Subject: Gaskets for our CF40 flange joints

Hello,

We build and service ultra-high-vacuum systems for laboratories. Gauges, valves and viewports are bolted on through CF40 knife-edge flanges to ISO 3669. We need a gasket for that joint. Each time a joint is opened it gets a new one, so we use about 100,000 a year. We want to pay no more than €1 each, clean and ready to fit.

The stainless steel flanges are fixed. Each has a 48.3 mm recess, with its floor 1.2 mm below the flange face. The knife tip runs on a 41.9 mm circle, 0.65 mm below the face, and its outer flank falls away at 20 degrees to the face. The two faces must meet when the joint is tight, because they carry the pipework. Our fitters use six M6 bolts at about 12 N m. The tubes have a 35 mm bore, which the gasket must not narrow.

The joint must hold 1e-12 mbar against the atmosphere, with a helium leak below 1e-9 mbar l/s. It must still do so after a two-day bake at 250 °C. The gases inside are air, nitrogen, argon and helium.

Fitting is done in double gloves, often on recesses with small dents in the wall. Please leave at least 0.2 mm of play on the diameter, and make it impossible to fit the gasket the wrong way up.

Regards,
Purchasing, vacuum systems

**Design reasoning**

**What the joint leaves to the gasket**

The flanges fix most of the space. When their faces meet, the knife tips stand 2 × 0.65 = 1.3 mm apart and the recess floors 2 × 1.2 = 2.4 mm apart. The gasket must be thicker than the first figure, so that the tips sink in, and thinner than the second, so that it does not hold the flanges open.

Three loads act on it:

- **Closing.** With a friction factor of 0.2, each M6 bolt gives about 12 / (0.2 × 0.006) = 10 kN, or 60 kN for six.
- **Atmosphere.** 0.1 N/mm² over the 41.9 mm circle is about 140 N, which is negligible beside the bolts.
- **Bake.** The joint heats by about 230 K and cools again, and the gasket should slide as little as possible on the knives.

**A material that seals helium and survives the bake**

Rubber would close at a low torque and could be used again. It also lets helium through and gives off gas, which rules it out at 1e-12 mbar. The gasket has to be metal, soft enough for the knives to form it.

Aluminium is soft and cheap, but it grows about 7 millionths per kelvin more than the flanges. At the knife's radius of 20.95 mm, over 230 K, that is 0.034 mm of sliding across each sealing line. Copper differs from stainless steel by about 1 millionth, which gives 0.005 mm. I choose copper.

The grade is oxygen-free (OFHC), for low outgassing. The temper is quarter-hard, 60 to 82 HV. Annealed strip would close at a lower torque, but it bends and marks more easily in the factory and in gloved hands, and a scratch across the knife line is a leak path.

The copper stays bare. Silver or nickel plating would protect it from corrosive gases or a hotter bake. This customer has neither, and plating 100,000 pieces works against the €1 aim.

**A flat ring that finds its own centre**

The knife circle is 3.2 mm in from the recess wall. A ring of 2 mm copper wire would use little metal, but if the wall centred it, its centreline would lie on a circle of about 46 mm and miss the 41.9 mm knives. It would need extra tabs to hold it in place.

A flat ring does both jobs: its rim meets the wall and its faces reach across the knives. It is also the same on both sides, so it has no wrong way up. The section is a plain rectangle with no groove or pocket to trap gas.

**Thickness sets the bite**

At 2.0 mm, each tip sinks (2.0 − 1.3) / 2 = 0.35 mm before the flanges meet. Strip held to 1.92 to 2.08 mm gives a bite of 0.31 to 0.39 mm.

A 1.5 mm ring would be bitten only 0.10 mm a side, and the same strip tolerance would take 0.04 mm of that. A 2.5 mm ring is thicker than the 2.4 mm between the recess floors, so it would jam there and keep the flange faces apart. A 2.0 mm ring has 0.4 mm to spare there.

**Rim: easy entry against early support**

The outside diameter is 48.0 mm, held to ±0.05 mm. In the 48.3 mm recess that leaves 0.25 to 0.35 mm of play on the diameter.

A 48.15 mm rim would be supported by the wall sooner. At the same tolerance, though, its play falls to 0.10 mm, half of what the fitters ask for.

The looser rim has a price. The flanks push aside about 45 mm³ of copper: two triangles of 0.35 × 0.96 mm, halved, around 134 mm. The gap between rim and wall holds π/4 × (48.3² − 48²) × 2 = 45 mm³. Even if all the copper moves outward, a centred rim reaches the wall only at the very end of tightening. With the 48.15 mm rim the gap would hold 23 mm³, and the wall would start to contain the copper once about half of it had moved. I chose the looser rim for the sake of fitting, but whether it seals with so little support stays open until the leak test. If it leaks, the rim can grow by only 0.05 mm before the play drops below 0.2 mm; beyond that, the customer would have to agree to less play.

**Bore: clear of the tube, with copper behind the knife**

The bore is 37.0 mm. The knife circle then lies 2.45 mm outside it. With the bore at 37.1 mm and the smallest rim pushed hard against the wall, about 2.2 mm of copper remains inside the knife. I want this land to be at least as wide as the ring is thick, so that copper backs the bite on both sides. A 39 mm bore would leave only 1.45 mm, even when centred.

A 35 mm bore would match the tube exactly, but any play would then push the ring's edge into the passage. At 37 mm, less 0.1 mm of tolerance and shifted by 0.175 mm, the edge still stands about 0.8 mm outside the tube's bore.

**Will the bolts close it?**

At full bite each flank bears on a band 0.35 / tan 20° = 0.96 mm wide, about 129 mm² around the ring. The 60 kN gives a mean pressure of about 465 N/mm². Copper of 60 to 82 HV resists a fully confined indenter with about 590 to 800 N/mm². Here the copper is free to move outward, which lowers the resistance by an amount I cannot settle by hand. Strip of 2.08 mm widens the band to 1.07 mm and lowers the pressure to about 415 N/mm². Closing at 12 N m is therefore not shown. Before release, the force for this one-sided bite has to be calculated, then proved on real flanges with the hardest and thickest strip. If it exceeds 60 kN, the strip must be of a softer temper.

**One press stroke at 100,000 a year**

Turning would make a good ring, but it needs lathe time for each one. At this volume and price the ring is stamped from cold-rolled strip. That asks for one thickness and no drawn chamfers, and the rolled faces serve directly as sealing faces, so the strip must arrive unscratched.

A compound die cuts bore and rim in the same stroke, which keeps them concentric and the ring flat. The ring is 5.5 mm wide, or 2.75 times its thickness, which leaves a sound wall in the die between the two cuts. The cut is π × (48 + 37) = 267 mm long. At 2 mm thick and a shear strength of about 200 N/mm² it takes 107 kN, so a 25 t press has room for stripping as well.

With 2.5 mm webs, the strip is 53 mm wide and advances 50.5 mm a stroke. Only 734 of 2,677 mm², or 27%, becomes ring. The slugs and skeleton are clean copper and go back to the mill, which matters to the price.

Gentle tumbling removes the burrs without denting the faces. The rings are then degreased, lightly etched, rinsed, dried and sealed in bags.

**Bought parts and fitting**

The strip and the bags are bought. Flanges and bolts are the customer's, and there is nothing to assemble at the factory.

The fitter wipes both knife edges, lays the ring in one recess by its rim and brings up the second flange. When the tips touch the ring, the flange faces stand 0.7 mm apart. The bolts are then tightened crosswise in small steps until the faces meet.

**Check against the brief**

- **Play of at least 0.2 mm:** met, 0.25 mm with the largest rim.
- **35 mm passage not narrowed:** met, about 0.8 mm clear at the worst offset.
- **No wrong way up:** met, both faces are alike.
- **Flange faces meet at 12 N m:** to be tested. The thickness allows it; the force is uncertain.
- **1e-12 mbar and helium leak below 1e-9 mbar l/s:** to be tested.
- **Seal after two days at 250 °C:** to be tested. The close match in expansion favours it.
- **€1 each:** not costed. Stamping, bare copper, a plain section and returned scrap all serve it. Still to be priced before release are about 48 g of strip a ring, less the scrap, and the stamping, cleaning and bagging.

Weak spots: the recess wall supports the rim late or not at all. Bare copper tarnishes in damp air and is attacked by halogens, ammonia and oxidising acids, so lines carrying those need another ring. Each ring seals once.

design.py (build123d, millimetres) builds the pieces and their assembly, and ends with product, the parts list, where each made piece names the folder of its shop programs. Its other words: bodies: what moves as one, the first standing still; order: each copy with the way it comes from, and how far; part_of: the larger machine; yearly: how many are made in a year; spec: the ratings, loads, sizes and flows of such a product.

FILE: design.py
"""CF40 copper gasket: a flat ring that seals between the knife edges of two DN40 CF flanges."""

from build123d import *


OUTSIDE_D = 48.0  # centres in the 48.3 recess of a CF40 flange (ISO 3669)
BORE_D = 37.0  # CF40 gasket bore, inside the flange's 41.9 knife-edge circle
THICKNESS = 2.0  # CF40 standard: each knife edge sinks 0.35 before the flanges meet


def make_gasket():
    """Quarter-hard oxygen-free copper, bare; both faces seal."""
    with BuildPart() as gasket:
        with BuildSketch():
            Circle(OUTSIDE_D / 2)
            Circle(BORE_D / 2, mode=Mode.SUBTRACT)
        extrude(amount=THICKNESS)
    return gasket.part


if __name__ == "__main__":
    assembly = Compound(children=[
        Location((0, 0, 0)) * make_gasket(),  # Gasket-1
    ])

product = {
    "name": "CF40 copper gasket",
    "yearly": 100000,
    "part_of": "CF40 flange joint of an ultra-high-vacuum system",
    # The strip is quarter-hard, 60 to 82 HV; the grade's name gives no temper
    "pieces": {"Gasket": {"folder": "gasket", "material": "copper OFHC", "finish": "copper"}},
    "bodies": {"gasket": ["Gasket-1"]},
    "order": [{"put": ["Gasket-1"]}],
    "spec": {
        "size": [OUTSIDE_D, OUTSIDE_D, THICKNESS],
        "grams": 13.1,
        "mates": [
            ["Gasket-1", "CF40 gasket", [0, 0, 0], [0, 0, -1]],
            ["Gasket-1", "CF40 gasket", [0, 0, THICKNESS], [0, 0, 1]],
        ],
        # Only the bore and the faces inside the knife circle see vacuum; the rim is in air
        "vacuum": ["Gasket-1"],
        "wetted": ["Gasket-1"],
        "mbar": 1e-12,
        "bar": 1,  # the atmosphere, from outside
        "bake_c": 250,
        "range_c": [-196, 200],  # in lasting service
    },
}
